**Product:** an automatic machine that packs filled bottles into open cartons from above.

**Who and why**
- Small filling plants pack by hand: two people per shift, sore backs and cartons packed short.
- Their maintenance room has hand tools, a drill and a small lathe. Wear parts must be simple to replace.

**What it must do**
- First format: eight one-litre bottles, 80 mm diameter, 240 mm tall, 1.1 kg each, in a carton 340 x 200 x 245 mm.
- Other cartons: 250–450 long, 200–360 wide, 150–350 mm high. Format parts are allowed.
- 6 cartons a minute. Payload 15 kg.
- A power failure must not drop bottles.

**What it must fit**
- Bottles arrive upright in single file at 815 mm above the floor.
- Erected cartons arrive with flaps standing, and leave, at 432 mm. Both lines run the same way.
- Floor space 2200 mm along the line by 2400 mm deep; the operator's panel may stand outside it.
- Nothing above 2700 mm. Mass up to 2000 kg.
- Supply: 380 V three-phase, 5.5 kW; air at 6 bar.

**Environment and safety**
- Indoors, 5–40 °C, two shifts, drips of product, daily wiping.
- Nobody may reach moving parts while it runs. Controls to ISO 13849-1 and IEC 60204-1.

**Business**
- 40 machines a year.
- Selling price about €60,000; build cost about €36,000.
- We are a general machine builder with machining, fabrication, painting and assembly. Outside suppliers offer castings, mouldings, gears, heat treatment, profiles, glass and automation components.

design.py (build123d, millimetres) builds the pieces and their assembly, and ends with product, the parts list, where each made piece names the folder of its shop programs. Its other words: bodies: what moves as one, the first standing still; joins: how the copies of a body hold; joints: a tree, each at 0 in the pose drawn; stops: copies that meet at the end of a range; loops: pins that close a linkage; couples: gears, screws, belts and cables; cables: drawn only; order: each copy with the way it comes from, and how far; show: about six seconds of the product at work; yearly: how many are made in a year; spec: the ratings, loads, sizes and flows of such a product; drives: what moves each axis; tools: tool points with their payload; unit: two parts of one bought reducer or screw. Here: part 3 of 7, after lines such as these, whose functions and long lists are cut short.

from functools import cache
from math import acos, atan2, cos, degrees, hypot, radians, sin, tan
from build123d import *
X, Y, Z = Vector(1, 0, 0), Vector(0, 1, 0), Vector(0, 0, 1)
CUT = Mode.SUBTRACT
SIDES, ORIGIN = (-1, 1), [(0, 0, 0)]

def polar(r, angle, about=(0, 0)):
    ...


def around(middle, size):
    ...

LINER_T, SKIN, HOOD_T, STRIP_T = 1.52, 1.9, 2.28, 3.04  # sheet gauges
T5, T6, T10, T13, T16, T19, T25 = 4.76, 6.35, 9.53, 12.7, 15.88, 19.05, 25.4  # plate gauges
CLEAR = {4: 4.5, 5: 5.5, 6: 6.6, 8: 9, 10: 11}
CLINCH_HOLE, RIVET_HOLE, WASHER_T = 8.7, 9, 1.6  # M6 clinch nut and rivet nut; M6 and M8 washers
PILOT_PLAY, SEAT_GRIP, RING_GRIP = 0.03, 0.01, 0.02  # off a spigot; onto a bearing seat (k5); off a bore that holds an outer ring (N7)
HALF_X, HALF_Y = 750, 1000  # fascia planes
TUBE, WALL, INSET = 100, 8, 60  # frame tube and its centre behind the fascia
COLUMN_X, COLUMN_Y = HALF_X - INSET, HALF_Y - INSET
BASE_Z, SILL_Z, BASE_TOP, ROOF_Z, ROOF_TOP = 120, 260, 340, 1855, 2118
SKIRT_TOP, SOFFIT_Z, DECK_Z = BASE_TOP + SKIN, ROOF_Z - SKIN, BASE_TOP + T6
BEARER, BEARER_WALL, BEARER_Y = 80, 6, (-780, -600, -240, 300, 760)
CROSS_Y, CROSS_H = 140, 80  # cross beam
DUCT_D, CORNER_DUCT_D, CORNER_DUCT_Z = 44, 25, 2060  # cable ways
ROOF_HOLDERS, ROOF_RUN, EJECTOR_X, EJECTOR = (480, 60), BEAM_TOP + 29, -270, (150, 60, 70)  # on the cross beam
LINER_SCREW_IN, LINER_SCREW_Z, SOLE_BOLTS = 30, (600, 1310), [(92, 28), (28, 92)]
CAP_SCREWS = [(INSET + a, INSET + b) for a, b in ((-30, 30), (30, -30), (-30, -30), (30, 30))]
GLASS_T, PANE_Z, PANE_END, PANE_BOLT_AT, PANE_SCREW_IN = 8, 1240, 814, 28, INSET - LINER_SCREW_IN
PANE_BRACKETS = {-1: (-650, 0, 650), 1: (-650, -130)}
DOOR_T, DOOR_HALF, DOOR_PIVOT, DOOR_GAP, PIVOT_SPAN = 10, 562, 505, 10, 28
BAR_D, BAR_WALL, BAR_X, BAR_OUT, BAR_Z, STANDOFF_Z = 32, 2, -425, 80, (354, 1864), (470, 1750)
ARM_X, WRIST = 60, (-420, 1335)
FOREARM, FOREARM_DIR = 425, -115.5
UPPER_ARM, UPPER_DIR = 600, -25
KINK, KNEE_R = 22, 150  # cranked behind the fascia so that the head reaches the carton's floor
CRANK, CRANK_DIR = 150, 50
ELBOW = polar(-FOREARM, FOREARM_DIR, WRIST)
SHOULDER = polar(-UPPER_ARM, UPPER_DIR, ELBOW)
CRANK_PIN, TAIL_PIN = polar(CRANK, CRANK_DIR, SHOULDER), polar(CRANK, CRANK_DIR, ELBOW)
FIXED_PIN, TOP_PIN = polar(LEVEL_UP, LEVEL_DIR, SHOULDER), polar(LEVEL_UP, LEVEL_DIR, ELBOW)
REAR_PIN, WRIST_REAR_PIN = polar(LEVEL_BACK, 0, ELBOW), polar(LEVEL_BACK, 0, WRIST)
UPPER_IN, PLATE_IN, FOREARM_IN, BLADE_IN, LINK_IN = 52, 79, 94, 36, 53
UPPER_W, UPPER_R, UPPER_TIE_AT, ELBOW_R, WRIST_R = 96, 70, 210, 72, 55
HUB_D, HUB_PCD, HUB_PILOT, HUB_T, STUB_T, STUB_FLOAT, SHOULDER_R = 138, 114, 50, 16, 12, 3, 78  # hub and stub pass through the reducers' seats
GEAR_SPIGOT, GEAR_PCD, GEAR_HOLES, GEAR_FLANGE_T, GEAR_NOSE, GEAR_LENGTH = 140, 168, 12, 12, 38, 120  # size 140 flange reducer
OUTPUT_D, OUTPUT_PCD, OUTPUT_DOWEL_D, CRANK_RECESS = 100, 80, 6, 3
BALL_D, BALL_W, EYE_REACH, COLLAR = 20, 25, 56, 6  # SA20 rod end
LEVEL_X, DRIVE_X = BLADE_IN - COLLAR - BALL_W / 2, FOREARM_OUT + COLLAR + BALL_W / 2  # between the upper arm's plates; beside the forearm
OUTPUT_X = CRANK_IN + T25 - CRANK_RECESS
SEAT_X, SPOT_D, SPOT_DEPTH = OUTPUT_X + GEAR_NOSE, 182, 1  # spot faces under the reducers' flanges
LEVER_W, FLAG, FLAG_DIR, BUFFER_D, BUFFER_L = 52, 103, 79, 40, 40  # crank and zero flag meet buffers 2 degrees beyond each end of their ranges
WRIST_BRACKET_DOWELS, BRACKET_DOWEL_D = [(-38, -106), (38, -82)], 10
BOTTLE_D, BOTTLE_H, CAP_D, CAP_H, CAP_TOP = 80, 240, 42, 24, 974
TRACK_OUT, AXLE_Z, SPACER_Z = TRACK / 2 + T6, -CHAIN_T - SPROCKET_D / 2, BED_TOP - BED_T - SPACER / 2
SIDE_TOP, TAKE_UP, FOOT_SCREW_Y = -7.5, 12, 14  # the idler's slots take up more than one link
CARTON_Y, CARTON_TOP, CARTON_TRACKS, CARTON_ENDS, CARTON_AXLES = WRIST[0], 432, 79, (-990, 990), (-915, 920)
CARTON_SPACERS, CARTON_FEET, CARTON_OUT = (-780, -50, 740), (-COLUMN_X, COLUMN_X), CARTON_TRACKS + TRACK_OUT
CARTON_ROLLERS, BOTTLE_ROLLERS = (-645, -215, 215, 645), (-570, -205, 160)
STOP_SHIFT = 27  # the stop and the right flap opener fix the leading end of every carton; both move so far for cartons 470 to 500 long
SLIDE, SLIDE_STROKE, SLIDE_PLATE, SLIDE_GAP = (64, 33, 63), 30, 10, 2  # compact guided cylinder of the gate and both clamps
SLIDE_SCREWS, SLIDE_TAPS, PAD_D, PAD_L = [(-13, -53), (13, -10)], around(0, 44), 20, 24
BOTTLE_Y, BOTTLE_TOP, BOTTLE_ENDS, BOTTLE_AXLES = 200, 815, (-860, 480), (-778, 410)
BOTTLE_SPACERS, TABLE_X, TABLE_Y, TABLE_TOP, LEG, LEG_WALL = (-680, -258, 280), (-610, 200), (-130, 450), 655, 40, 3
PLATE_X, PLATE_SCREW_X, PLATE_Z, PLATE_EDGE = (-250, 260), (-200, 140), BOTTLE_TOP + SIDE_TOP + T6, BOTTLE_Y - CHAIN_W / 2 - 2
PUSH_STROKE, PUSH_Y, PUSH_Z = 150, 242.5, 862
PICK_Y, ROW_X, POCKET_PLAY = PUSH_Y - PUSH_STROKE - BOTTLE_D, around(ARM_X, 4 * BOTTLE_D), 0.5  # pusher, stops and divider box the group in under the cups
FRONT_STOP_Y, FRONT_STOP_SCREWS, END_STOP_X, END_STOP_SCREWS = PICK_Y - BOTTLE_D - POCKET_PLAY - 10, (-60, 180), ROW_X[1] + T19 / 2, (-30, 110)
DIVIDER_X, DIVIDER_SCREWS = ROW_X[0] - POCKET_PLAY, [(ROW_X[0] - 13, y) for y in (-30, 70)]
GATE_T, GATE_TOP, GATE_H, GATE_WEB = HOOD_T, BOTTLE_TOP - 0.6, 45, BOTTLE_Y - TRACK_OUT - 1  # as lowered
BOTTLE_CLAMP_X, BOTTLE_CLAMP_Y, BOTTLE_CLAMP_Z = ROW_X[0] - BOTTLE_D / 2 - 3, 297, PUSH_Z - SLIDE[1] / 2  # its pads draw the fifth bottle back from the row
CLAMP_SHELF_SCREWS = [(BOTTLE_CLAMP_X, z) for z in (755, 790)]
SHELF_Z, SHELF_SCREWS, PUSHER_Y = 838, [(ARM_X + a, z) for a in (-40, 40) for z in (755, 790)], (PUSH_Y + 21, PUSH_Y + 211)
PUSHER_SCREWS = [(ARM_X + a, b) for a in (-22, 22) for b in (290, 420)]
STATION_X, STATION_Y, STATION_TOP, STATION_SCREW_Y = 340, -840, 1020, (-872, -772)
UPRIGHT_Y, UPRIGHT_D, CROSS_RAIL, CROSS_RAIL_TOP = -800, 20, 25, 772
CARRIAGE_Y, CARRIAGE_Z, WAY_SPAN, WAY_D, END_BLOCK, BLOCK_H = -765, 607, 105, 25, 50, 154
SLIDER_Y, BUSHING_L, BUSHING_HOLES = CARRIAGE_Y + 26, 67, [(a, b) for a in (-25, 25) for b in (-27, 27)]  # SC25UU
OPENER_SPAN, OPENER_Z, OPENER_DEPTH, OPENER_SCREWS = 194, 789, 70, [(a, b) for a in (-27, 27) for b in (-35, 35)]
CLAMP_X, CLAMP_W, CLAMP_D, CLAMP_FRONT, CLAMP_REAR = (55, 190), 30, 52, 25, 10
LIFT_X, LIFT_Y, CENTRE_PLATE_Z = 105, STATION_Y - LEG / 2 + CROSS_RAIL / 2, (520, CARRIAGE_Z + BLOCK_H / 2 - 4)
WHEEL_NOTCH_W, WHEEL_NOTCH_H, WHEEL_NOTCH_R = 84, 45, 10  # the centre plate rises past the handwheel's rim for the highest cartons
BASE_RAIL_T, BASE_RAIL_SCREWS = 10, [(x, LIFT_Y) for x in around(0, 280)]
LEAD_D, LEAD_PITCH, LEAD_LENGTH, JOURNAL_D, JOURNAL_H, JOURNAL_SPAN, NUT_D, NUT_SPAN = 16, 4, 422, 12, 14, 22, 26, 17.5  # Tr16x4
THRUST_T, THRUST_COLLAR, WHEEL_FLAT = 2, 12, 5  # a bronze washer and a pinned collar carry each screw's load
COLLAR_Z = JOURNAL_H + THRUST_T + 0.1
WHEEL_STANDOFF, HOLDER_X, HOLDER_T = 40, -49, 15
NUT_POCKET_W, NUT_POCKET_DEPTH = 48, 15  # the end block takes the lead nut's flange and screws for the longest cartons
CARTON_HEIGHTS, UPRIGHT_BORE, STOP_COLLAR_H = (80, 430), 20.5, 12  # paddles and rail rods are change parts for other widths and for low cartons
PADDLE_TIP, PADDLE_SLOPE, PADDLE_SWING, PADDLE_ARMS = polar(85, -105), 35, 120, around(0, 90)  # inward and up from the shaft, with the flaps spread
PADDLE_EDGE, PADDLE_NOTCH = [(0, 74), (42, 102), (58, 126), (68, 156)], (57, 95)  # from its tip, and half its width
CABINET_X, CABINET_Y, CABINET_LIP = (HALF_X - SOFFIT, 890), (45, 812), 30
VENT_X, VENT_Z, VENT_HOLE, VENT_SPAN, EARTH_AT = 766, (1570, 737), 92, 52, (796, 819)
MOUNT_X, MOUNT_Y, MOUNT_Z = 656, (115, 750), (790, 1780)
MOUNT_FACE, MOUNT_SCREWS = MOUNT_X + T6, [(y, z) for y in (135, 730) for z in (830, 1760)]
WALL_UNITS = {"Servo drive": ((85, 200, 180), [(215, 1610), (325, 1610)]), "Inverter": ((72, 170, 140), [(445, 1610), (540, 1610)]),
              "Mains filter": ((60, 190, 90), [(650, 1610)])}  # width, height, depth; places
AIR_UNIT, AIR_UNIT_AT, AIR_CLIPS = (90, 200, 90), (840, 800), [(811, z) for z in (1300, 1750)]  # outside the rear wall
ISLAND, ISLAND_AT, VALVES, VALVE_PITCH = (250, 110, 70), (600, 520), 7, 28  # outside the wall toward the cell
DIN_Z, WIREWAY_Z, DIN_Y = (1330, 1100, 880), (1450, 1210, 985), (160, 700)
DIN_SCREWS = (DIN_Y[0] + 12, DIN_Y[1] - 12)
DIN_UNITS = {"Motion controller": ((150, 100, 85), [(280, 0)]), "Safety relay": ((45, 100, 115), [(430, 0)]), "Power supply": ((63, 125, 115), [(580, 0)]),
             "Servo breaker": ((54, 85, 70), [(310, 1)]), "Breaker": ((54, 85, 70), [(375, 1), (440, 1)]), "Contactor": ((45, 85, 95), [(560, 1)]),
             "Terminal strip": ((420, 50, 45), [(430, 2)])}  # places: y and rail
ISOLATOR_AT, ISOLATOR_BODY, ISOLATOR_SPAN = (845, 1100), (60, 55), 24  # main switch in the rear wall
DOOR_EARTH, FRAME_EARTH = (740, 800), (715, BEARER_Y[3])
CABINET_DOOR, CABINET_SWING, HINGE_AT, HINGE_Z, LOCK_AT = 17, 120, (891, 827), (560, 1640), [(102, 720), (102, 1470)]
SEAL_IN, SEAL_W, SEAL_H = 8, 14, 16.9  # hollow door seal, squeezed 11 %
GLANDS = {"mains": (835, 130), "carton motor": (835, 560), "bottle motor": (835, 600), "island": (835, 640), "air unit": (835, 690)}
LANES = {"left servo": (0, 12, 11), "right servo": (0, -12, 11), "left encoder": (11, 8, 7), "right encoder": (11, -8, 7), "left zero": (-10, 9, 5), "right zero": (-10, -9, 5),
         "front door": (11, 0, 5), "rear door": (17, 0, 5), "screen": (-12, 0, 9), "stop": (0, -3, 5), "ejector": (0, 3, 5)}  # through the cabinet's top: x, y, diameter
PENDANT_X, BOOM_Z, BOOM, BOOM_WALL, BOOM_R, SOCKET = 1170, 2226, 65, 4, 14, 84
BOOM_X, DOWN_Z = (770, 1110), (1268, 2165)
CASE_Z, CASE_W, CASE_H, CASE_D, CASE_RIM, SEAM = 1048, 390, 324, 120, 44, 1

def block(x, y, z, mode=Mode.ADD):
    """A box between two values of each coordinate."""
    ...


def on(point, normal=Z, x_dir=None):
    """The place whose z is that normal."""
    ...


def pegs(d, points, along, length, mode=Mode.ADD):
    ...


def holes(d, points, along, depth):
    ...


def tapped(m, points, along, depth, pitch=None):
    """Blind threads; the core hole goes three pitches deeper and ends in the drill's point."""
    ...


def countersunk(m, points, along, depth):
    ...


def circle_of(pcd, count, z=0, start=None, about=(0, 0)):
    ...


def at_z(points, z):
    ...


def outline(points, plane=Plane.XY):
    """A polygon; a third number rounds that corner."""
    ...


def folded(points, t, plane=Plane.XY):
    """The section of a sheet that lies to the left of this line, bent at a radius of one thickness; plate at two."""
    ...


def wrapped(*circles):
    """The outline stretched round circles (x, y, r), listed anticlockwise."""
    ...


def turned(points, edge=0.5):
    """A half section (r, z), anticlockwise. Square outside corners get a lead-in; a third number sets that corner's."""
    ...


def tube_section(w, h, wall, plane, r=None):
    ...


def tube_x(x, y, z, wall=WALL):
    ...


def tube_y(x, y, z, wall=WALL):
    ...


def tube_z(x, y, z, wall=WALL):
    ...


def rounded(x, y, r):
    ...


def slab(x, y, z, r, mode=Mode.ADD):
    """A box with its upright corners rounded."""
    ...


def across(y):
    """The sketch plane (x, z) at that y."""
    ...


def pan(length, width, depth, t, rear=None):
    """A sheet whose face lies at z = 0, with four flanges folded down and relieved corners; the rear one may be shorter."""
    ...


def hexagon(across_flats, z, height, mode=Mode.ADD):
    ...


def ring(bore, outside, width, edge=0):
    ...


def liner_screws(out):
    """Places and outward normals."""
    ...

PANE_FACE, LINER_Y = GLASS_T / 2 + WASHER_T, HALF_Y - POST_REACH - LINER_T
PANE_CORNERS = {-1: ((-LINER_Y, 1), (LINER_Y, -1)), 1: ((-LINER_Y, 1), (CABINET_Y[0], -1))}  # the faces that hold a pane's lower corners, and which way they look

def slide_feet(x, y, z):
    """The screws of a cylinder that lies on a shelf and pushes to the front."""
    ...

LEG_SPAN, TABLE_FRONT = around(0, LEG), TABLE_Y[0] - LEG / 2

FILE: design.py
def make_table_foot():
    with BuildPart() as part:
        slab(around(0, LEG + 6), around(0, 96), (0, T6), 5)
        holes(CLEAR[6], [(0, s * 36, 0) for s in SIDES], Z, T6)
    return part.part


def make_table_leg():
    with BuildPart() as part:
        tube_z(LEG_SPAN, LEG_SPAN, (DECK_Z + T6, TABLE_TOP - LEG), LEG_WALL)
    return part.part


def make_table_beam():
    with BuildPart() as part:
        tube_y(LEG_SPAN, (TABLE_FRONT, TABLE_Y[1] + LEG / 2), (TABLE_TOP - LEG, TABLE_TOP), LEG_WALL)
        holes(RIVET_HOLE, [(0, BOTTLE_Y + s * FOOT_SCREW_Y, TABLE_TOP) for s in SIDES], -Z, LEG_WALL)
    return part.part


def make_table_rail():
    with BuildPart() as part:
        tube_x((TABLE_X[0] + LEG / 2, TABLE_X[1] - LEG / 2), LEG_SPAN, LEG_SPAN, LEG_WALL)
        holes(RIVET_HOLE, [(x, -LEG / 2, 0) for x in PLATE_SCREW_X], Y, LEG_WALL)
    return part.part


def make_grouping_plate():
    """Its rear edge lies on the bottle conveyor's side plate, just under the chain's top, and is notched for the gate.
    Stops, divider and pusher plate are screwed on, and are changed with the bottle's diameter."""
    with BuildPart() as part:
        extrude(folded([(PLATE_EDGE, PLATE_Z), (TABLE_FRONT - T6, PLATE_Z), (TABLE_FRONT - T6, TABLE_TOP - LEG)], T6, Plane.YZ.offset(PLATE_X[0])), PLATE_X[1] - PLATE_X[0], X)
        block(ROW_X, (GATE_WEB - GATE_T - 1, PLATE_EDGE), (PLATE_Z - T6, PLATE_Z), CUT)
        holes(CLEAR[6], [(x, TABLE_FRONT, TABLE_TOP - LEG / 2) for x in PLATE_SCREW_X], -Y, T6)
        holes(6, at_z([(x, FRONT_STOP_Y) for x in FRONT_STOP_SCREWS] + [(END_STOP_X, y) for y in END_STOP_SCREWS] + DIVIDER_SCREWS, PLATE_Z), -Z, T6)
    return part.part


def make_lane_divider():
    """The pocket's upstream wall; its mouth flares toward the chain"""
    back, front = DIVIDER_X - 25, FRONT_STOP_Y + 12
    with BuildPart() as part:
        extrude(outline([(back, front, 3), (DIVIDER_X, front, 3), (DIVIDER_X, 90, 60), (DIVIDER_X - 10, GATE_WEB - 4, 5), (back, GATE_WEB - 4, 3)]), T19, Z)
        holes(CLEAR[6], at_z(DIVIDER_SCREWS, 0), Z, T19)
    return part.part


def make_gate():
    """Raised, its upper flange carries on the front guide past the row; lowered, it bridges from the chain to the plate"""
    foot, front = GATE_TOP - GATE_H + GATE_T, BOTTLE_Y - TRACK_OUT - SLIDE[1]
    with BuildPart() as part:
        extrude(folded([(PLATE_EDGE, GATE_TOP), (GATE_WEB - GATE_T, GATE_TOP), (GATE_WEB - GATE_T, foot), (front, foot)], GATE_T, Plane.YZ.offset(ARM_X)), 2 * BOTTLE_D - 1.5, both=True)
        holes(CLEAR[5], [(ARM_X + x, front + SLIDE[1] / 2, foot) for x in SLIDE_TAPS], -Z, GATE_T)
    return part.part


def make_front_stop():
    with BuildPart() as part:
        block((ROW_X[0], END_STOP_X + T19 / 2), around(0, 20), (0, 30))
        holes(CLEAR[6], [(x, 0, 0) for x in FRONT_STOP_SCREWS], Z, 30)
    return part.part


def make_end_stop():
    """Reaches over the chain and stops the row."""
    edge = BOTTLE_Y - TRACK_OUT
    with BuildPart() as part:
        extrude(outline([(-60, 0), (edge, 0), (edge + 6, 4), (PUSH_Y, 4, 2), (PUSH_Y, 45, 5), (-60, 45, 5)], Plane.YZ), T19 / 2, both=True)
        holes(CLEAR[6], [(0, y, 0) for y in END_STOP_SCREWS], Z, 45)
    return part.part


def make_pusher_shelf():
    face = BOTTLE_Y + TRACK_OUT
    with BuildPart() as part:
        extrude(folded([(450, SHELF_Z), (face, SHELF_Z), (face, 740)], T6, Plane.YZ.offset(ARM_X)), 60, both=True)
        holes(CLEAR[6], [(x, face, z) for x, z in SHELF_SCREWS], Y, T6)
        holes(6, at_z(PUSHER_SCREWS, SHELF_Z), -Z, T6)
    return part.part


def make_bottle_clamp_shelf():
    face = BOTTLE_Y + TRACK_OUT
    with BuildPart() as part:
        extrude(folded([(BOTTLE_CLAMP_Y + SLIDE[2] + 4, BOTTLE_CLAMP_Z), (face, BOTTLE_CLAMP_Z), (face, 740)], T6, Plane.YZ.offset(BOTTLE_CLAMP_X)), SLIDE[0] / 2 + 3, both=True)
        holes(CLEAR[6], [(x, face, z) for x, z in CLAMP_SHELF_SCREWS], Y, T6)
        holes(5, slide_feet(BOTTLE_CLAMP_X, BOTTLE_CLAMP_Y, BOTTLE_CLAMP_Z), -Z, T6)
    return part.part


def make_pusher_cylinder():
    nose, back = PUSHER_Y
    with BuildPart() as part:
        block(around(ARM_X, 112), PUSHER_Y, around(PUSH_Z, 2 * (PUSH_Z - SHELF_Z)))
        holes(16.1, [(ARM_X + x, nose, PUSH_Z) for x in (-39, 39)], Y, back - nose)
        holes(16.1, [(ARM_X, nose, PUSH_Z)], Y, 30)
        holes(32, [(ARM_X, back - 20 - PUSH_STROKE, PUSH_Z)], Y, PUSH_STROKE + 12)
        holes(CLEAR[6], at_z(PUSHER_SCREWS, SHELF_Z), Z, 50)
    return part.part


def make_pusher_rods():
    with BuildPart() as part:
        block(around(ARM_X, 110), (PUSH_Y + T6, PUSH_Y + T6 + 14), around(PUSH_Z, 44))
        pegs(16, [(ARM_X + x, PUSH_Y + 9, PUSH_Z) for x in (-39, 39)], Y, 215)
        pegs(16, [(ARM_X, PUSH_Y + 9, PUSH_Z)], Y, 185)
        pegs(31.9, [(ARM_X, PUSHER_Y[1] - 20, PUSH_Z)], Y, 12)
        holes(6, [(ARM_X + s * 20, PUSH_Y + T6, PUSH_Z) for s in SIDES], Y, 14)
    return part.part


def make_pusher_plate():
    """Its wing holds the queue back while it is out."""
    left = ROW_X[0] + 2
    with BuildPart() as part:
        extrude(folded([(left, PUSH_Y + PUSH_STROKE + 10), (left, PUSH_Y), (END_STOP_X - T19 / 2 - 3, PUSH_Y)], T6, Plane.XY.offset(PUSH_Z - 20)), 52, Z)
        countersunk(6, [(ARM_X + s * 20, PUSH_Y, PUSH_Z) for s in SIDES], Y, T6)
    return part.part


# ---------------------------------------------------------------- carton station
STATION_LOW, STATION_HIGH, WAYS = DECK_Z + T6, STATION_TOP - T6, around(0, WAY_SPAN)
CLAMP_FACE = SLIDER_Y - CLAMP_D


def make_station_foot():
    with BuildPart() as part:
        slab(around(0, 50), (STATION_SCREW_Y[0] - 10, STATION_SCREW_Y[1] + 12), (0, T6), 5)
        holes(CLEAR[6], [(0, y, 0) for y in STATION_SCREW_Y], Z, T6)
        countersunk(6, [(0, UPRIGHT_Y, 0)], Z, T6)
    return part.part


def make_station_post():
    with BuildPart() as part:
        tube_z(LEG_SPAN, LEG_SPAN, (STATION_LOW, STATION_HIGH), LEG_WALL)
    return part.part


def make_station_top():
    with BuildPart() as part:
        slab(LEG_SPAN, (STATION_Y - LEG / 2, UPRIGHT_Y + 40), (0, T6), 6)
        countersunk(6, [(0, UPRIGHT_Y, T6)], -Z, T6)
    return part.part


def make_station_rail():
    with BuildPart() as part:
        block(around(0, 2 * STATION_X - LEG), around(LIFT_Y, CROSS_RAIL), (CROSS_RAIL_TOP - CROSS_RAIL, CROSS_RAIL_TOP))
        holes(LEAD_D + 1, [(LIFT_X, LIFT_Y, CROSS_RAIL_TOP)], -Z, CROSS_RAIL)
        holes(6, [(LIFT_X + s * JOURNAL_SPAN, LIFT_Y, CROSS_RAIL_TOP) for s in SIDES], -Z, CROSS_RAIL)
    return part.part


def make_station_base_rail():
    """Lies on the deck between the station's feet, and steadies the height screw's end."""
    with BuildPart() as part:
        block(around(0, 2 * STATION_X - 52), around(LIFT_Y, CROSS_RAIL), (DECK_Z, DECK_Z + BASE_RAIL_T))
        holes(LEAD_D + 1, [(LIFT_X, LIFT_Y, DECK_Z)], Z, BASE_RAIL_T)
        holes(CLEAR[6], at_z(BASE_RAIL_SCREWS, DECK_Z), Z, BASE_RAIL_T)
    return part.part


def make_upright():
    with BuildPart() as part:
        pegs(UPRIGHT_D, [(0, 0, STATION_LOW)], Z, STATION_HIGH - STATION_LOW)
        tapped(6, [(0, 0, STATION_LOW)], Z, 16)
        tapped(6, [(0, 0, STATION_HIGH)], -Z, 16)
    return part.part


def make_stop_collar():
    with BuildPart() as part:
        add(ring(UPRIGHT_D + PILOT_PLAY, 34, STOP_COLLAR_H, 0.5))
        holes(6, [(0, 0, STOP_COLLAR_H / 2)], Y, 17)
    return part.part


def make_way():
    with BuildPart() as part:
        pegs(WAY_D, [(-STATION_X - END_BLOCK / 2, 0, 0)], X, 2 * STATION_X + END_BLOCK)
    return part.part


def way_block(width, front, rear):
    """About the middle between both ways, which set screws hold from above and below."""
    block(around(0, width), (front, rear), around(0, BLOCK_H))
    holes(WAY_D, [(-width / 2, 0, z) for z in WAYS], X, width)
    for s in SIDES:
        holes(6, [(0, 0, s * WAY_SPAN / 2)], Z * s, BLOCK_H)


END_BLOCK_REAR = 21


def make_end_block():
    face = END_BLOCK / 2
    with BuildPart() as part:
        way_block(END_BLOCK, UPRIGHT_Y - CARRIAGE_Y - 17, END_BLOCK_REAR)
        holes(NUT_POCKET_W, [(face, 0, 0)], -X, NUT_POCKET_DEPTH)
        block((face - NUT_POCKET_DEPTH, face), (0, END_BLOCK_REAR), around(0, NUT_POCKET_W), CUT)
        holes(UPRIGHT_BORE, [(0, UPRIGHT_Y - CARRIAGE_Y, -BLOCK_H / 2)], Z, BLOCK_H)
        holes(LEAD_D + 1, [(-END_BLOCK / 2, 0, 0)], X, END_BLOCK)
        tapped(6, [(-END_BLOCK / 2, 0, s * JOURNAL_SPAN) for s in SIDES], X, 15)
    return part.part


def make_clamp_block():
    front, rear = CLAMP_FACE - CARRIAGE_Y, SLIDER_Y - CARRIAGE_Y
    with BuildPart() as part:
        way_block(CLAMP_W, front, rear)
        tapped(6, [(0, front, s * CLAMP_FRONT) for s in SIDES], Y, 15)
        tapped(6, [(0, rear, s * CLAMP_REAR) for s in SIDES], -Y, 15)
    return part.part


def make_centre_plate():
    corners, (left, right), top = rounded((CLAMP_X[0] - CLAMP_W / 2, CLAMP_X[1] + CLAMP_W / 2), CENTRE_PLATE_Z, 3), around(LIFT_X, WHEEL_NOTCH_W), CENTRE_PLATE_Z[1]
    notch = [(right, top, 3), (right, top - WHEEL_NOTCH_H, WHEEL_NOTCH_R), (left, top - WHEEL_NOTCH_H, WHEEL_NOTCH_R), (left, top, 3)]
    with BuildPart() as part:
        extrude(outline([*corners[:3], *notch, corners[3]], across(CLAMP_FACE)), T6, -Y)
        holes(CLEAR[6], [(x, CLAMP_FACE, CARRIAGE_Z + s * CLAMP_FRONT) for x in CLAMP_X for s in SIDES], -Y, T6)
    return part.part


def make_nut_shelf():
    with BuildPart() as part:
        extrude(outline([(-48, -24, 5), (48, -24, 5), (48, CLAMP_FACE - T6 - LIFT_Y), (-48, CLAMP_FACE - T6 - LIFT_Y)]), T10, Z)
        holes(NUT_D + 0.4, [(0, 0, 0)], Z, T10)
        holes(5, [(s * NUT_SPAN, 0, 0) for s in SIDES], Z, T10)
    return part.part


def make_shelf_gusset():
    """It ends below the centre plate's screws, and rises behind the cross rail."""
    with BuildPart() as part:
        extrude(outline([(0, 0), (0, 25), (-12, 25), (-35, 8), (-35, 0)], Plane.YZ), T6 / 2, both=True)
    return part.part


def make_screw_journal():
    with BuildPart() as part:
        block(around(0, 64), around(0, CROSS_RAIL), (0, JOURNAL_H))
        holes(JOURNAL_D, [(0, 0, 0)], Z, JOURNAL_H)
        holes(CLEAR[6], [(s * JOURNAL_SPAN, 0, 0) for s in SIDES], Z, JOURNAL_H)
    return part.part


def make_wheel_standoff():
    with BuildPart() as part:
        block(around(0, 150), around(0, 40), (0, WHEEL_STANDOFF))
        holes(LEAD_D + 1, [(0, 0, 0)], Z, WHEEL_STANDOFF)
        holes(CLEAR[6], [(s * JOURNAL_SPAN, 0, 0) for s in SIDES], Z, WHEEL_STANDOFF)
    return part.part


def make_lead_screw():
    """Its end is cross-drilled for the thrust collar's pin, and has a flat for the handwheel's screw."""
    wheel = COLLAR_Z + THRUST_COLLAR
    with BuildPart() as part:
        revolve(turned([(0, -LEAD_LENGTH), (LEAD_D / 2 - 0.05, -LEAD_LENGTH, 2), (LEAD_D / 2 - 0.05, 0), (JOURNAL_D / 2 - 0.03, 0), (JOURNAL_D / 2 - 0.03, 58), (0, 58)]), Axis.Z)
        holes(4, [(0, -JOURNAL_D / 2, COLLAR_Z + THRUST_COLLAR / 2)], Y, JOURNAL_D)
        block(around(0, JOURNAL_D), (-JOURNAL_D, -WHEEL_FLAT), (wheel + 2, wheel + 12), CUT)
    return part.part


def make_thrust_collar():
    """DIN 705 B 12"""
    with BuildPart() as part:
        add(ring(JOURNAL_D, 22, THRUST_COLLAR, 0.5))
        holes(4, [(0, -11, THRUST_COLLAR / 2)], Y, 22)
    return part.part


def make_lead_nut():
    with BuildPart() as part:
        revolve(turned([(LEAD_D / 2, -22), (NUT_D / 2, -22), (NUT_D / 2, 0), (23, 0), (23, 8), (LEAD_D / 2, 8)]), Axis.Z)
        holes(CLEAR[5], [(s * NUT_SPAN, 0, 0) for s in SIDES], Z, 8)
    return part.part


@cache
def handwheel(handle):
    """125 across, bore 12"""
    with BuildPart() as part:
        revolve(outline([(JOURNAL_D / 2, 0), (15, 0), (15, 14), (50, 26), (62.5, 23, 5), (62.5, 39, 6), (48, 39, 4), (48, 32), (15, 24), (15, 30), (JOURNAL_D / 2, 30)], Plane.XZ), Axis.Z)
        holes(27, circle_of(64, 5, 10, 54), Z, 30)
        holes(6, [(0, 0, 7)], -Y, 16)
        if handle:
            pegs(13, [(*polar(54, 35), 36)], Z, 58)
    return part.part


def make_linear_bushing():
    """SC25UU, about its way; its base faces +y."""
    base = SLIDER_Y - CARRIAGE_Y
    with BuildPart() as part:
        extrude(outline([(base, -38), (base, 38), (base - 42, 38), (base - 42, 20), (-25.5, 14), (-25.5, -14), (base - 42, -20), (base - 42, -38)], Plane.YZ), BUSHING_L / 2, both=True)
        holes(WAY_D + PILOT_PLAY, [(-BUSHING_L / 2, 0, 0)], X, BUSHING_L)
        holes(CLEAR[6], [(x, base, z) for x, z in BUSHING_HOLES], -Y, 42)
    return part.part


def slider_plate(ear):
    """About the flap opener's axis; the ear takes the lead nut's holder, or a clamp block."""
    low, top, x = CARRIAGE_Z - 92, OPENER_Z + 44, ear[0][0] - 12
    with BuildPart() as part:
        extrude(outline([(-36, low, 4), (36, low, 4), (36, top, 4), (-36, top, 4), (-36, CARRIAGE_Z + 34, 4), (x, CARRIAGE_Z + 34, 4), (x, CARRIAGE_Z - 34, 4), (-36, CARRIAGE_Z - 34, 4)], Plane.XZ), T13, Y)
        holes(6, [(a, 0, CARRIAGE_Z + w + b) for a, b in BUSHING_HOLES for w in WAYS] + [(a, 0, OPENER_Z + b) for a, b in OPENER_SCREWS], Y, T13)
        holes(34, [(0, 0, OPENER_Z)], Y, T13)
        holes(CLEAR[6], [(a, 0, CARRIAGE_Z + b) for a, b in ear], Y, T13)
    return part.part


def make_left_slider_plate():
    return slider_plate([(HOLDER_X + HOLDER_T / 2, s * 20) for s in SIDES])


def make_right_slider_plate():
    return slider_plate([(CLAMP_X[1] - ARM_X - OPENER_SPAN - shift, s * CLAMP_REAR) for shift in (STOP_SHIFT, 0) for s in SIDES])


def make_nut_holder():
    rear = SLIDER_Y - CARRIAGE_Y
    with BuildPart() as part:
        block((0, HOLDER_T), (-rear, rear), around(0, 56))
        holes(NUT_D + 0.5, [(0, 0, 0)], X, HOLDER_T)
        holes(5, [(0, s * NUT_SPAN, 0) for s in SIDES], X, HOLDER_T)
        tapped(6, [(HOLDER_T / 2, rear, s * 20) for s in SIDES], -Y, 15)
    return part.part

def make_opener_case():
    """z runs from the slider plate to the front."""
    with BuildPart() as part:
        slab(around(0, 72), around(0, 88), (0, OPENER_DEPTH), 5)
        revolve(turned([(0, OPENER_DEPTH), (29, OPENER_DEPTH), (29, OPENER_DEPTH + 7, 2), (18, OPENER_DEPTH + 7), (18, OPENER_DEPTH + 10, 1), (0, OPENER_DEPTH + 10)], 0), Axis.Z)
        pegs(10, [(s * 18, 44, 35) for s in SIDES], Y, 8)
        holes(30.2, [(0, 0, 0)], Z, 56)
        holes(46.4, [(0, 0, 19.9)], Z, 25.2)
        holes(CLEAR[6], at_z(OPENER_SCREWS, 0), Z, OPENER_DEPTH)
    return part.part


OPENER_HUB, OPENER_SOCKET, OPENER_SET = 39, 24, 27


def make_opener_hub():
    with BuildPart() as part:
        revolve(turned([(0, -OPENER_HUB), (15, -OPENER_HUB), (15, 20), (23, 20), (23, 45), (15, 45), (15, 55), (0, 55)], 0), Axis.Z)
        holes(16, [(0, 0, -OPENER_HUB)], Z, OPENER_SOCKET)
        holes(6, [(0, 0, -OPENER_SET)], Y, 15)
    return part.part


def make_paddle_shaft():
    start = SLIDER_Y + OPENER_HUB - OPENER_SOCKET
    with BuildPart() as part:
        pegs(16, [(0, start, 0)], Y, CARTON_Y + 70 - start)
    return part.part


def make_paddle():
    """x runs from its tip. The tip folds an end flap out from inside, the slanted edges plough the long flaps apart, and the head passes through the notch."""
    s, half = PADDLE_NOTCH
    side = [(*PADDLE_EDGE[0], 6), *[(*p, 40) for p in PADDLE_EDGE[1:-1]], (*PADDLE_EDGE[-1], 3), (s + 24, PADDLE_EDGE[-1][1], 6), (s + 24, half + 20, 6), (s, half, 6)]
    with BuildPart() as part:
        extrude(outline(side + [(x, -y, r) for x, y, r in side[::-1]]), STRIP_T, Z)
    return part.part


def make_paddle_arm():
    """About the shaft. It is hooked, so that the paddle is down inside the carton before anything meets a flap's edge."""
    back = polar(STRIP_T, 90 + PADDLE_SLOPE, PADDLE_TIP)
    foot = [(x, back[1] + (x - back[0]) * tan(radians(PADDLE_SLOPE))) for x in (14, 22.5)]
    with BuildPart() as part:
        extrude(outline([(0, -6), (21, -6, 4), *foot, (28, -26, 20), (28, 6, 10), (0, 6)], Plane.XZ), T5 / 2, both=True)
        holes(16, [(0, -T5, 0)], Y, 2 * T5)
    return part.part


# ---------------------------------------------------------------- cabinet
CABINET_Z = (SKIRT_TOP + T5, SOFFIT_Z - 2 * WASHER_T - T5)  # washers pack it to the roof
ISOLATOR_SCREWS = [(a * ISOLATOR_SPAN, b * ISOLATOR_SPAN) for a in SIDES for b in SIDES]
VENT_SCREWS = [(VENT_X + a * VENT_SPAN, z + b * VENT_SPAN) for z in VENT_Z for a in SIDES for b in SIDES]
RAIL_SCREWS = [(y, z) for z in DIN_Z + WIREWAY_Z for y in DIN_SCREWS]


def foot_screws(size):
    return around(0, size[1] + 16)


UNIT_SCREWS = [(y, z + up) for size, places in WALL_UNITS.values() for y, z in places for up in foot_screws(size)]


def make_cabinet_shell():
    (x0, x1), (y0, y1) = CABINET_X, CABINET_Y
    with BuildPart() as part:
        extrude(folded([(x1, y1 - CABINET_LIP), (x1, y1), (x0, y1), (x0, y0), (x1, y0), (x1, y0 + CABINET_LIP)], SKIN, Plane.XY.offset(CABINET_Z[0])), CABINET_Z[1] - CABINET_Z[0], Z)
        for z in VENT_Z:
            extrude(outline(rounded(around(VENT_X, VENT_HOLE), around(z, VENT_HOLE), 3), across(y0)), SKIN, Y, mode=CUT)
        holes(CLEAR[4], [(x, y0, z) for x, z in VENT_SCREWS], Y, SKIN)
        holes(CLEAR[6], [(EARTH_AT[0], y0, EARTH_AT[1]), (COLUMN_X + PANE_SCREW_IN, y0, LINER_SCREW_Z[1])], Y, SKIN)
        holes(CLEAR[4], [(ISOLATOR_AT[0] + a, y1, ISOLATOR_AT[1] + b) for a, b in ISOLATOR_SCREWS], -Y, SKIN)
        holes(13, [(ISOLATOR_AT[0], y1, ISOLATOR_AT[1])], -Y, SKIN)
        holes(CLEAR[5], [(AIR_UNIT_AT[0], y1, AIR_UNIT_AT[1] + z) for z in foot_screws(AIR_UNIT)], -Y, SKIN)
        holes(CLEAR[6], [(x, y1, z) for x, z in AIR_CLIPS], -Y, SKIN)
        holes(CLEAR[5], [(x0, ISLAND_AT[0], ISLAND_AT[1] + z) for z in foot_screws(ISLAND)], X, SKIN)
    return part.part


def cabinet_end(ducts):
    with BuildPart() as part:
        slab(CABINET_X, CABINET_Y, (0, T5), 2 * SKIN)
        holes(CLEAR[6], [(COLUMN_X, y, 0) for y in BEARER_Y[3:]], Z, T5)
        for d, place in ducts:
            holes(d, [(*place, 0)], Z, T5)
    return part.part


def make_cabinet_top():
    return cabinet_end([(DUCT_D, (COLUMN_X, CROSS_Y))])


def make_cabinet_floor():
    return cabinet_end([(CLEAR[6], FRAME_EARTH), *[(20, p) for p in GLANDS.values()]])


def make_cabinet_lip():
    """Carries the side lips on across the top and the floor, for the door's seal"""
    with BuildPart() as part:
        block((CABINET_X[1] - SKIN, CABINET_X[1]), (CABINET_Y[0] + CABINET_LIP, CABINET_Y[1] - CABINET_LIP), (0, CABINET_LIP))
    return part.part


def make_door_seal():
    """At its free height, midway between the door and the cabinet's lip."""
    back = CABINET_X[1] + (CABINET_DOOR - SKIN + SEAL_H) / 2
    with BuildPart() as part:
        for edge, mode in ((SEAL_IN, Mode.ADD), (SEAL_IN + SEAL_W, CUT)):
            extrude(outline(rounded((CABINET_Y[0] + edge, CABINET_Y[1] - edge), (CABINET_Z[0] + edge, CABINET_Z[1] - edge), CABINET_LIP - edge), Plane.YZ.offset(back)), SEAL_H, -X, mode=mode)
    return part.part


def make_bush(d, length):
    """Keeps cables and hoses off a hole's edge; its flange lies on z = 0, and its barbs grip a wall of any thickness."""
    barbs = [p for z in range(-length, -2, 3) for p in ((d / 2, z), (d / 2 + 0.4, z + 2), (d / 2, z + 2))]
    with BuildPart() as part:
        revolve(turned([(d / 2 - 1.5, -length), *barbs, (d / 2, 0), (d / 2 + 2, 0), (d / 2 + 2, 2), (d / 2 - 1.5, 2)], 0), Axis.Z)
    return part.part


def make_cable_entry():
    """Split, so that it closes round leads with moulded plugs; it seals and grips each."""
    with BuildPart() as part:
        add(make_bush(DUCT_D, 15))
        pegs(DUCT_D - 2, [(0, 0, -6)], Z, 8)
        for x, y, d in LANES.values():
            holes(d + 0.2, [(x, -y, -6)], Z, 8)
    return part.part


def make_gland():
    with BuildPart() as part:
        revolve(turned([(6.6, -9), (10, -9), (10, 0), (12, 0), (12, 24, 3), (6.6, 24)], 0), Axis.Z)
        hexagon(24, 0, 5)
        holes(13.2, [(0, 0, 0)], Z, 5)
    return part.part


MOUNT_STANDOFF = MOUNT_X - CABINET_X[0] - SKIN


def make_plate_standoff():
    with BuildPart() as part:
        revolve(turned([(4, 0), (12.5, 0), (12.5, MOUNT_STANDOFF), (4, MOUNT_STANDOFF)], 0), Axis.Z)
    return part.part


def make_mounting_plate():
    with BuildPart() as part:
        slab(MOUNT_Y, MOUNT_Z, (0, T6), 5)
        holes(CLEAR[8], at_z(MOUNT_SCREWS, 0), Z, T6)
        holes(5, at_z(UNIT_SCREWS + RAIL_SCREWS, 0), Z, T6)
    return part.part


def make_cabinet_door():
    """About the middle of its face; x runs to the rear, y up."""
    with BuildPart() as part:
        pan(CABINET_Y[1] - CABINET_Y[0], SOFFIT_Z - SKIRT_TOP - 4, CABINET_DOOR, SKIN)
        holes(22.5, [(y - sum(CABINET_Y) / 2, z - sum(CABINET_Z) / 2, 0) for y, z in LOCK_AT], -Z, SKIN)
        holes(CLEAR[6], [(DOOR_EARTH[0] - sum(CABINET_Y) / 2, DOOR_EARTH[1] - sum(CABINET_Z) / 2, 0)], -Z, SKIN)
    return part.part


def make_hinge_pin_half():
    """The door's edge meets its lug at the end of the swing."""
    with BuildPart() as part:
        revolve(turned([(0, -50), (8, -50, 4), (8, 0), (4.95, 0), (4.95, 35), (0, 35)], 0), Axis.Z)
        block((-20, -5), (CABINET_Y[1] - HINGE_AT[1], -3), (-45, -2))
        extrude(outline(rounded((5, 12), (CABINET_Y[1] - HINGE_AT[1], -3), 0), Plane.XY.offset(-45).rotated((0, 0, CABINET_SWING))), 43)
    return part.part


def make_hinge_socket_half():
    with BuildPart() as part:
        revolve(turned([(5, 0), (8, 0), (8, 50, 4), (0, 50), (0, 37), (5, 37)], 0), Axis.Z)
        block((5.5, 12), (CABINET_Y[1] - HINGE_AT[1], -3), (2, 45))
    return part.part


LOCK_DEPTH = CABINET_DOOR + SKIN + 0.2


def make_lock_barrel():
    with BuildPart() as part:
        revolve(turned([(6.05, 0.2 - LOCK_DEPTH), (11, 0.2 - LOCK_DEPTH), (11, 0), (14, 0), (14, 4, 1), (6.05, 4)], 0), Axis.Z)
    return part.part


def make_lock_spindle():
    with BuildPart() as part:
        pegs(12, [(0, 0, -LOCK_DEPTH)], Z, LOCK_DEPTH + 4.2)
        slab(around(0, 10), around(0, 40), (4.1, 20), 4)
        block(around(0, 8), around(0, 8), (-LOCK_DEPTH - 3.5, 0))
        holes(6, [(0, 0, -LOCK_DEPTH - 3.5)], Z, 14)
    return part.part


def make_lock_cam():
    """Its bevelled edge draws the door onto the seal."""
    with BuildPart() as part:
        face = Pos(Z=-2) * wrapped((0, 0, 10), (-26, 0, 7))
        extrude(face, 2, -Z)
        extrude(face, 2, Z, taper=60)
        block(around(0, 8.1), around(0, 8.1), (-4, 0), CUT)
    return part.part


def make_isolator():
    """Behind the wall; z runs outward."""
    with BuildPart() as part:
        block(around(0, ISOLATOR_BODY[0]), around(0, ISOLATOR_BODY[0]), (-ISOLATOR_BODY[1], 0))
        holes(4, at_z(ISOLATOR_SCREWS, 0), -Z, 10)
        holes(6.2, ORIGIN, -Z, 20)
    return part.part


def make_isolator_handle():
    with BuildPart() as part:
        slab(around(0, 65), around(0, 65), (0, 6), 5)
        pegs(44, ORIGIN, Z, 16)
        slab(around(0, 12), around(0, 52), (16, 34), 5)
        pegs(6, ORIGIN, -Z, 20)
        holes(CLEAR[4], at_z(ISOLATOR_SCREWS, 0), Z, 6)
    return part.part


@cache
def vent(fan):
    """A louvred filter grille; z runs outward."""
    with BuildPart() as part:
        slab(around(0, 120), around(0, 120), (0, 7), 4)
        block(around(0, VENT_HOLE - 2), around(0, VENT_HOLE - 2), (-50 if fan else -14, 0))
        block(around(0, VENT_HOLE - 6), around(0, VENT_HOLE - 6), (-50, 3), CUT)
        for k in range(-6, 7):
            block(around(0, 112 if abs(k) < 6 else VENT_HOLE), around(8.5 * k, 4), (2.5, 7), CUT)
        holes(CLEAR[4], [(a * VENT_SPAN, b * VENT_SPAN, 0) for a in SIDES for b in SIDES], Z, 7)
    return part.part


def wall_unit(name):
    """A drive or filter: a finned back, a display and a terminal row; z runs out of the mounting plate."""
    w, h, d = WALL_UNITS[name][0]
    with BuildPart() as part:
        mounting_foot(w, h)
        block(around(0, w), around(0, h), (0, d))
        for k in (-1, 0, 1):
            block(around(k * w / 4, w / 8), around(0, h), (8, d / 3), CUT)
        block(around(0, w * 0.6), (h / 4, h / 4 + 22), (d - 2, d), CUT)
        block(around(0, w * 0.7), (10 - h / 2, 40 - h / 2), (d, d + 10))
    return part.part


def mounting_foot(w, h):
    block(around(0, w), around(0, h + 32), (0, 3))
    holes(CLEAR[5], [(0, y, 0) for y in foot_screws((w, h))], Z, 3)


def make_air_unit():
    w, h, d = AIR_UNIT
    with BuildPart() as part:
        mounting_foot(w, h)
        block(around(0, w), (10, 55), (0, d - 15))
        pegs(42, [(15, 10, 42)], -Y, h / 2)
        pegs(36, [(15, 55, 42)], Y, 40)
        pegs(40, [(15, 32, d - 15)], Z, 15)
        pegs(22, [(-28, 55, 42)], Y, 25)
    return part.part


def make_valve_island():
    """Seven valves, and the input module at the rear end."""
    w, h, d = ISLAND
    with BuildPart() as part:
        mounting_foot(w, h)
        block(around(0, w), around(0, h), (0, d - 10))
        for k in range(VALVES):
            block(around(w / 2 - 17 - VALVE_PITCH * k, 24), around(0, h - 20), (0, d))
    return part.part


def make_vacuum_ejector():
    """With the suction filter's bowl and the silencer on top; y runs along the cross beam."""
    length, w, h = EJECTOR
    with BuildPart() as part:
        mounting_foot(w, length)
        block(around(0, w), around(0, length), (0, h - 25))
        pegs(44, [(0, -45, 0)], Z, h)
        pegs(30, [(0, 45, 0)], Z, h)
    return part.part


def make_din_rail():
    """EN 60715, 35 x 7.5"""
    with BuildPart() as part:
        half = [(13.5, 0), (13.5, 6.5), (17.5, 6.5), (17.5, 7.5), (12.5, 7.5), (12.5, 1)]
        extrude(outline(half + [(-a, b) for a, b in half[::-1]], Plane.YZ.offset(DIN_Y[0])), DIN_Y[1] - DIN_Y[0], X)
        holes(CLEAR[5], [(y, 0, 0) for y in DIN_SCREWS], Z, 1)
    return part.part


def make_wireway():
    with BuildPart() as part:
        block(DIN_Y, around(0, 40), (0, 60))
        block(DIN_Y, around(0, 36), (2, 60), CUT)
        with Locations((sum(DIN_Y) / 2, 0, 40)):
            with GridLocations(45, 1, 11, 1):
                Box(14, 40, 50, mode=CUT)
        holes(CLEAR[5], [(y, 0, 0) for y in DIN_SCREWS], Z, 2)
    return part.part


def din_unit(name):
    w, h, d = DIN_UNITS[name][0]
    with BuildPart() as part:
        block(around(0, w), around(0, h), (3, d - 18))
        block(around(0, w), around(0, h * 0.55), (3, d))
        block(around(0, w), around(0, 34), (3, 7.5), CUT)
        block(around(0, w), around(0, 35), (6.5, 7.5), CUT)
        for s in SIDES:  # the two sprung catches
            block(around(0, w), (s * 17.5, s * 16.5), (6.5, 22), CUT)
            block(around(0, w), (s * 19, s * 20.5), (3, 22), CUT)
        block(around(0, w * 0.7), around(0, 10), (d, d + 5))
    return part.part


# ---------------------------------------------------------------- pendant (about its post's middle in y)
SWIVEL_Z, HALF_SOCKET, BOOM_ROOM = ROOF_TOP + SKIN, SOCKET / 2, BOOM + 0.3


def make_swivel_base():
    with BuildPart() as part:
        revolve(turned([(20, 0), (56, 0), (56, 16), (30, 16), (30, 44), (20, 44)], 1), Axis.Z)
        places = [(x - INSET, y - INSET, 0) for x, y in CAP_SCREWS]
        holes(CLEAR[8], places, Z, 16)
        holes(15, [(x, y, 7) for x, y, z in places], Z, 16)
    return part.part


def boom_socket(x):
    extrude(outline(rounded(around(0, BOOM_ROOM), around(BOOM_Z, BOOM_ROOM), BOOM_R), Plane.YZ.offset(x[0])), x[1] - x[0], X, mode=CUT)


def down_socket(z):
    slab(around(0, BOOM_ROOM), around(0, BOOM_ROOM), z, BOOM_R, CUT)


BOOM_SETS = {"head": (BOOM_X[0] + 15, BOOM_X[0] + 40), "elbow": (BOOM_X[1] - 45, BOOM_X[1] - 20)}
DOWN_SETS = {"elbow": [(y, z) for y in (-13, 13) for z in (2116, 2144)], "coupling": [(y, z) for y in (-13, 13) for z in (1280, 1316)]}


def seam(r, z):
    return [(r, z - SEAM), (r - SEAM, z), (r, z + SEAM)]


def make_swivel_head():
    """With the seams of its bearing ring and its cap."""
    start, end = BOOM_X[0] - COLUMN_X, BOOM_X[0] - COLUMN_X + 56
    with BuildPart() as part:
        revolve(outline([(0, SWIVEL_Z + 16), (58, SWIVEL_Z + 16), *seam(58, SWIVEL_Z + 46), *seam(58, 2236), (58, 2246, 8), (36, 2264, 40), (0, 2266)], Plane.XZ), Axis.Z)
        extrude(outline(rounded(around(0, SOCKET), around(BOOM_Z - 2, SOCKET + 4), 16), Plane.YZ.offset(20)), end - 20, X)
        holes(60.1, [(0, 0, SWIVEL_Z + 16)], Z, 110)
        holes(44, [(0, 0, BOOM_Z)], X, start)
        boom_socket((start, end))
        holes(6, [(x - COLUMN_X, 0, BOOM_Z) for x in BOOM_SETS["head"]], -Z, 50)
        holes(6, [(0, 0, SWIVEL_Z + 32)], Y, 60)
    return part.part


def make_boom_elbow():
    mouth, top, low = BOOM_X[1] - PENDANT_X - 60, BOOM_Z + HALF_SOCKET, DOWN_Z[1] - 61
    with BuildPart() as part:
        extrude(outline([(mouth, top), (-18, top), (HALF_SOCKET, top - 60), (HALF_SOCKET, low), (-HALF_SOCKET, low), (-HALF_SOCKET, top - 108), (-HALF_SOCKET - 24, top - SOCKET), (mouth, top - SOCKET)], Plane.XZ), HALF_SOCKET, both=True)
        chamfer([e for e in part.edges() if abs(abs(e.center().Y) - HALF_SOCKET) < 0.01 and e.center().X > mouth + 1 and e.center().Z > low + 1], 7)
        for s in SIDES:  # the seam of its cover
            with Locations(on((-21, s * HALF_SOCKET, top - 63), Y * s, (1, 0, 1))):
                Box(2 * SOCKET, 2 * SEAM, 2 * SEAM, mode=CUT)
        boom_socket((mouth, mouth + 60))
        down_socket((low, DOWN_Z[1]))
        extrude(outline([(mouth, BOOM_Z + 22), (-24, BOOM_Z + 22), (22, BOOM_Z - 24), (22, low), (-22, low), (-22, BOOM_Z - 48), (-48, BOOM_Z - 22), (mouth, BOOM_Z - 22)], Plane.XZ), 22, both=True, mode=CUT)
        holes(6, [(x - PENDANT_X, 0, BOOM_Z) for x in BOOM_SETS["elbow"]], -Z, 50)
        holes(6, [(0, y, z) for y, z in DOWN_SETS["elbow"]], -X, HALF_SOCKET)
    return part.part


def make_boom_tube():
    with BuildPart() as part:
        extrude(tube_section(BOOM, BOOM, BOOM_WALL, Plane.YZ, BOOM_R), BOOM_X[1] - BOOM_X[0], X)
    return part.part


def make_drop_tube():
    with BuildPart() as part:
        extrude(tube_section(BOOM, BOOM, BOOM_WALL, Plane.XY, BOOM_R), DOWN_Z[1] - DOWN_Z[0], Z)
    return part.part


def make_case_coupling():
    top = CASE_Z + CASE_H / 2
    with BuildPart() as part:
        revolve(turned([(0, top), (52, top), (52, top + 14), (50, top + 14), (50, top + 17), (53, top + 17), (53, top + 34), (40, top + 48), (0, top + 48)], 0), Axis.Z)
        slab(around(0, SOCKET), around(0, SOCKET), (top + 34, DOWN_Z[0] + 60), 14)
        down_socket((DOWN_Z[0], DOWN_Z[0] + 60))
        holes(44, [(0, 0, top)], Z, 60)
        holes(6, [(0, y, z) for y, z in DOWN_SETS["coupling"]], -X, HALF_SOCKET)
    return part.part


SCREEN_UP, BUTTONS = 10, ((104, -98), (58, -98))


def make_case():
    """About its middle; four profiles between the corner caps, a front plate and a back."""
    w, h, d = CASE_W / 2, CASE_H / 2, CASE_D / 2
    with BuildPart() as part:
        for half, reach, plane in ((h, w - CASE_RIM, Plane.YZ), (w, h - CASE_RIM, Plane(Vector(), Y, -Z))):
            extrude(outline([(-d, 12 - half), (12 - d, -half), (d - 12, -half), (d, 12 - half), (d, half - 12), (d - 12, half), (12 - d, half), (-d, half - 12)], plane), reach, both=True)
        block((CASE_RIM - w, w - CASE_RIM), (-d, 3 - d), (CASE_RIM - h, h - CASE_RIM), CUT)
        for s in SIDES:  # the seam of its rear door
            block((s * w, s * (w - SEAM)), around(d / 3, 2 * SEAM), (-h, h), CUT)
            block((-w, w), around(d / 3, 2 * SEAM), (s * h, s * (h - SEAM)), CUT)
        block((CASE_RIM + 4 - w, w - CASE_RIM - 4), (6 - d, d - 3), (CASE_RIM + 4 - h, h - CASE_RIM - 4), CUT)
        block(around(0, 250), (-d, 0), around(SCREEN_UP, 168), CUT)
        holes(22, [(x, -d, z) for x, z in BUTTONS], Y, 10)
        holes(44, [(0, 0, h)], -Z, 60)
    return part.part


def make_corner_cap():
    with BuildPart() as part:
        extrude(outline([(0, 0), (CASE_RIM + 1, 0), (CASE_RIM + 1, 24, 8), (24, CASE_RIM + 1, 8), (0, CASE_RIM + 1)], Plane.XZ), CASE_D / 2 + 1, both=True)
        chamfer([e for e in part.edges() if abs(e.center().Y) > CASE_D / 2 and min(e.center().X, e.center().Z) > 1], 5)
    return part.part


def make_case_handle():
    reach = CASE_H / 2 - CASE_RIM
    with BuildPart() as part:
        for z in ((reach - 40, reach - 1), (1 - reach, 40 - reach)):
            extrude(outline([(0, -24), (0, -48), (28, -102, 6), (50, -102, 10), (50, -80, 6), (14, -24)], Plane.XY.offset(z[0])), z[1] - z[0], Z)
        pegs(20, [(38, -90, 20 - reach)], Z, 2 * reach - 40)
    return part.part


def make_screen_bezel():
    with BuildPart() as part:
        extrude(outline(rounded(around(0, 266), around(0, 183), 4), Plane.XZ), 7, -Y)
        block(around(0, 250), (0, 42), around(0, 168))
        block(around(0, 206), (-7, -5), around(0, 124), CUT)
    return part.part


def make_screen():
    with BuildPart() as part:
        block(around(0, 203), (-6.5, -5), around(0, 121))
    return part.part


def make_stop_button():
    with BuildPart() as part:
        revolve(outline([(0, -40), (11, -40), (11, 0), (14, 0), (14, 16), (19, 18), (19, 30, 5), (0, 33)], Plane.XZ), Axis.Z)
    return part.part


def make_key_switch():
    with BuildPart() as part:
        revolve(turned([(0, -40), (11, -40), (11, 0), (14, 0), (14, 10, 2), (0, 10)], 0), Axis.Z)
        slab(around(0, 24), around(0, 6), (10, 28), 2)
    return part.part


# ---------------------------------------------------------------- places
def arm_at(depth, point, angle=0, side=1):
    """On the arm: z across it to that side, x at that angle from the rear, upward."""
    return on((ARM_X + depth, *point), X * side, (0, *polar(1, angle)))


def pattern(place, points):
    return [place * Location(p) for p in points]


def heads(points, normal):
    return [on(p, normal) for p in points]


def arm_angles(y, z):
    """Shoulder and crank that bring the wrist there."""
    dy, dz = y - SHOULDER[0], z - SHOULDER[1]
    reach, line = hypot(dy, dz), degrees(atan2(dz, dy))
    upper = line + degrees(acos((UPPER_ARM**2 + reach**2 - FOREARM**2) / (2 * UPPER_ARM * reach)))
    fore = line - degrees(acos((FOREARM**2 + reach**2 - UPPER_ARM**2) / (2 * FOREARM * reach)))
    return {"shoulder": round(upper - UPPER_DIR, 2), "crank": round(fore - FOREARM_DIR, 2)}


CORNER_SIGNS = ((-1, -1), (1, -1), (1, 1), (-1, 1))
CORNERS = [Location((a * HALF_X, b * HALF_Y), 90 * k) for k, (a, b) in enumerate(CORNER_SIGNS)]
ENDS = [Location((0, -HALF_Y)), Location((0, HALF_Y), 180)]
DOOR_ENDS = [end * Location((DOOR_PIVOT, INSET, z), (turn, 0, 0)) for end in ENDS for z, turn in ((SKIRT_TOP, 0), (SOFFIT_Z, 180))]
ANGLES = [on((s * (COLUMN_X - PANE_FACE), y, SOFFIT_Z), -Z, X * -s) for s in SIDES for y in PANE_BRACKETS[s]]
ANGLES += [on((s * (COLUMN_X + PANE_FACE), y, LINER_SCREW_Z[1]), Y * way, X * s) for s in SIDES for y, way in PANE_CORNERS[s]]
PANE_BOLTS = [angle * on((0, 0, PANE_BOLT_AT), -X) for angle in ANGLES]
LINER_SCREWS = [c * on(p, way) for c in CORNERS for p, way in liner_screws(LINER_T)]
ANGLED = (3, 6, 14)  # these of them hold a pane's bracket as well
BAR_BOLTS = [e * on((BAR_X, INSET + DOOR_T / 2, z), Y) for e in ENDS for z in STANDOFF_Z]
GEARS = [arm_at(s * SEAT_X, SHOULDER, 0, s) for s in SIDES]
OUTPUTS = [arm_at(-SEAT_X, SHOULDER, FLAG_DIR + 360 / GEAR_HOLES, -1), arm_at(SEAT_X, SHOULDER, CRANK_DIR)]
OUTPUT_DOWEL, *OUTPUT_SCREWS = circle_of(OUTPUT_PCD, GEAR_HOLES, -GEAR_NOSE)
SERVOS = [gear * Pos(Z=GEAR_LENGTH) for gear in GEARS]
STUB_END = arm_at(OUTPUT_X - STUB_FLOAT, SHOULDER)
ELBOWS = [arm_at(0, ELBOW, FOREARM_DIR, s) for s in SIDES]
WRISTS = [arm_at(0, WRIST, FOREARM_DIR, s) for s in SIDES]
ELBOW_PINS = [arm_at(s * UPPER_IN, ELBOW, UPPER_DIR, s) for s in SIDES]
WRIST_PINS = [arm_at(s * UPPER_IN, WRIST, 0, s) for s in SIDES]
TIE_AT = polar(UPPER_TIE_AT, UPPER_DIR + 180 - KINK, ELBOW), polar(FOREARM / 2, FOREARM_DIR, ELBOW)
TIES = [arm_at(0, TIE_AT[0], UPPER_DIR - KINK), arm_at(0, TIE_AT[1], FOREARM_DIR)]
HOSE_CLIP = arm_at(-UPPER_IN, polar(UPPER_TIE_AT, UPPER_DIR + KINK, SHOULDER), UPPER_DIR + KINK)
RODS = [arm_at(DRIVE_X, CRANK_PIN, UPPER_DIR), arm_at(LEVEL_X, FIXED_PIN, UPPER_DIR)]
EYES = [rod * end for rod in RODS for end in (Location(), Location((UPPER_ARM, 0), 180))]
PIVOTS = [arm_at(DRIVE_X - BALL_W / 2, CRANK_PIN, 0, -1), arm_at(DRIVE_X + BALL_W / 2, TAIL_PIN), arm_at(LEVEL_X - BALL_W / 2, FIXED_PIN, 0, -1), arm_at(LEVEL_X - BALL_W / 2, TOP_PIN, 0, -1),
          arm_at(LINK_IN, REAR_PIN, 0, -1), arm_at(LINK_IN, WRIST_REAR_PIN, 0, -1)]  # the faces under the rod pins' washers
BRACKET_DOWEL_LINE = Vector(WRIST_BRACKET_DOWELS[1]) - Vector(WRIST_BRACKET_DOWELS[0])
HEAD = Pos(ARM_X, WRIST[0])
TRACKS = [(Pos(0, CARTON_Y + s * CARTON_TRACKS, CARTON_TOP), CARTON_AXLES, CARTON_SPACERS, CARTON_ROLLERS, CARTON_FEET, CARTON_TOP - SILL_Z) for s in SIDES]
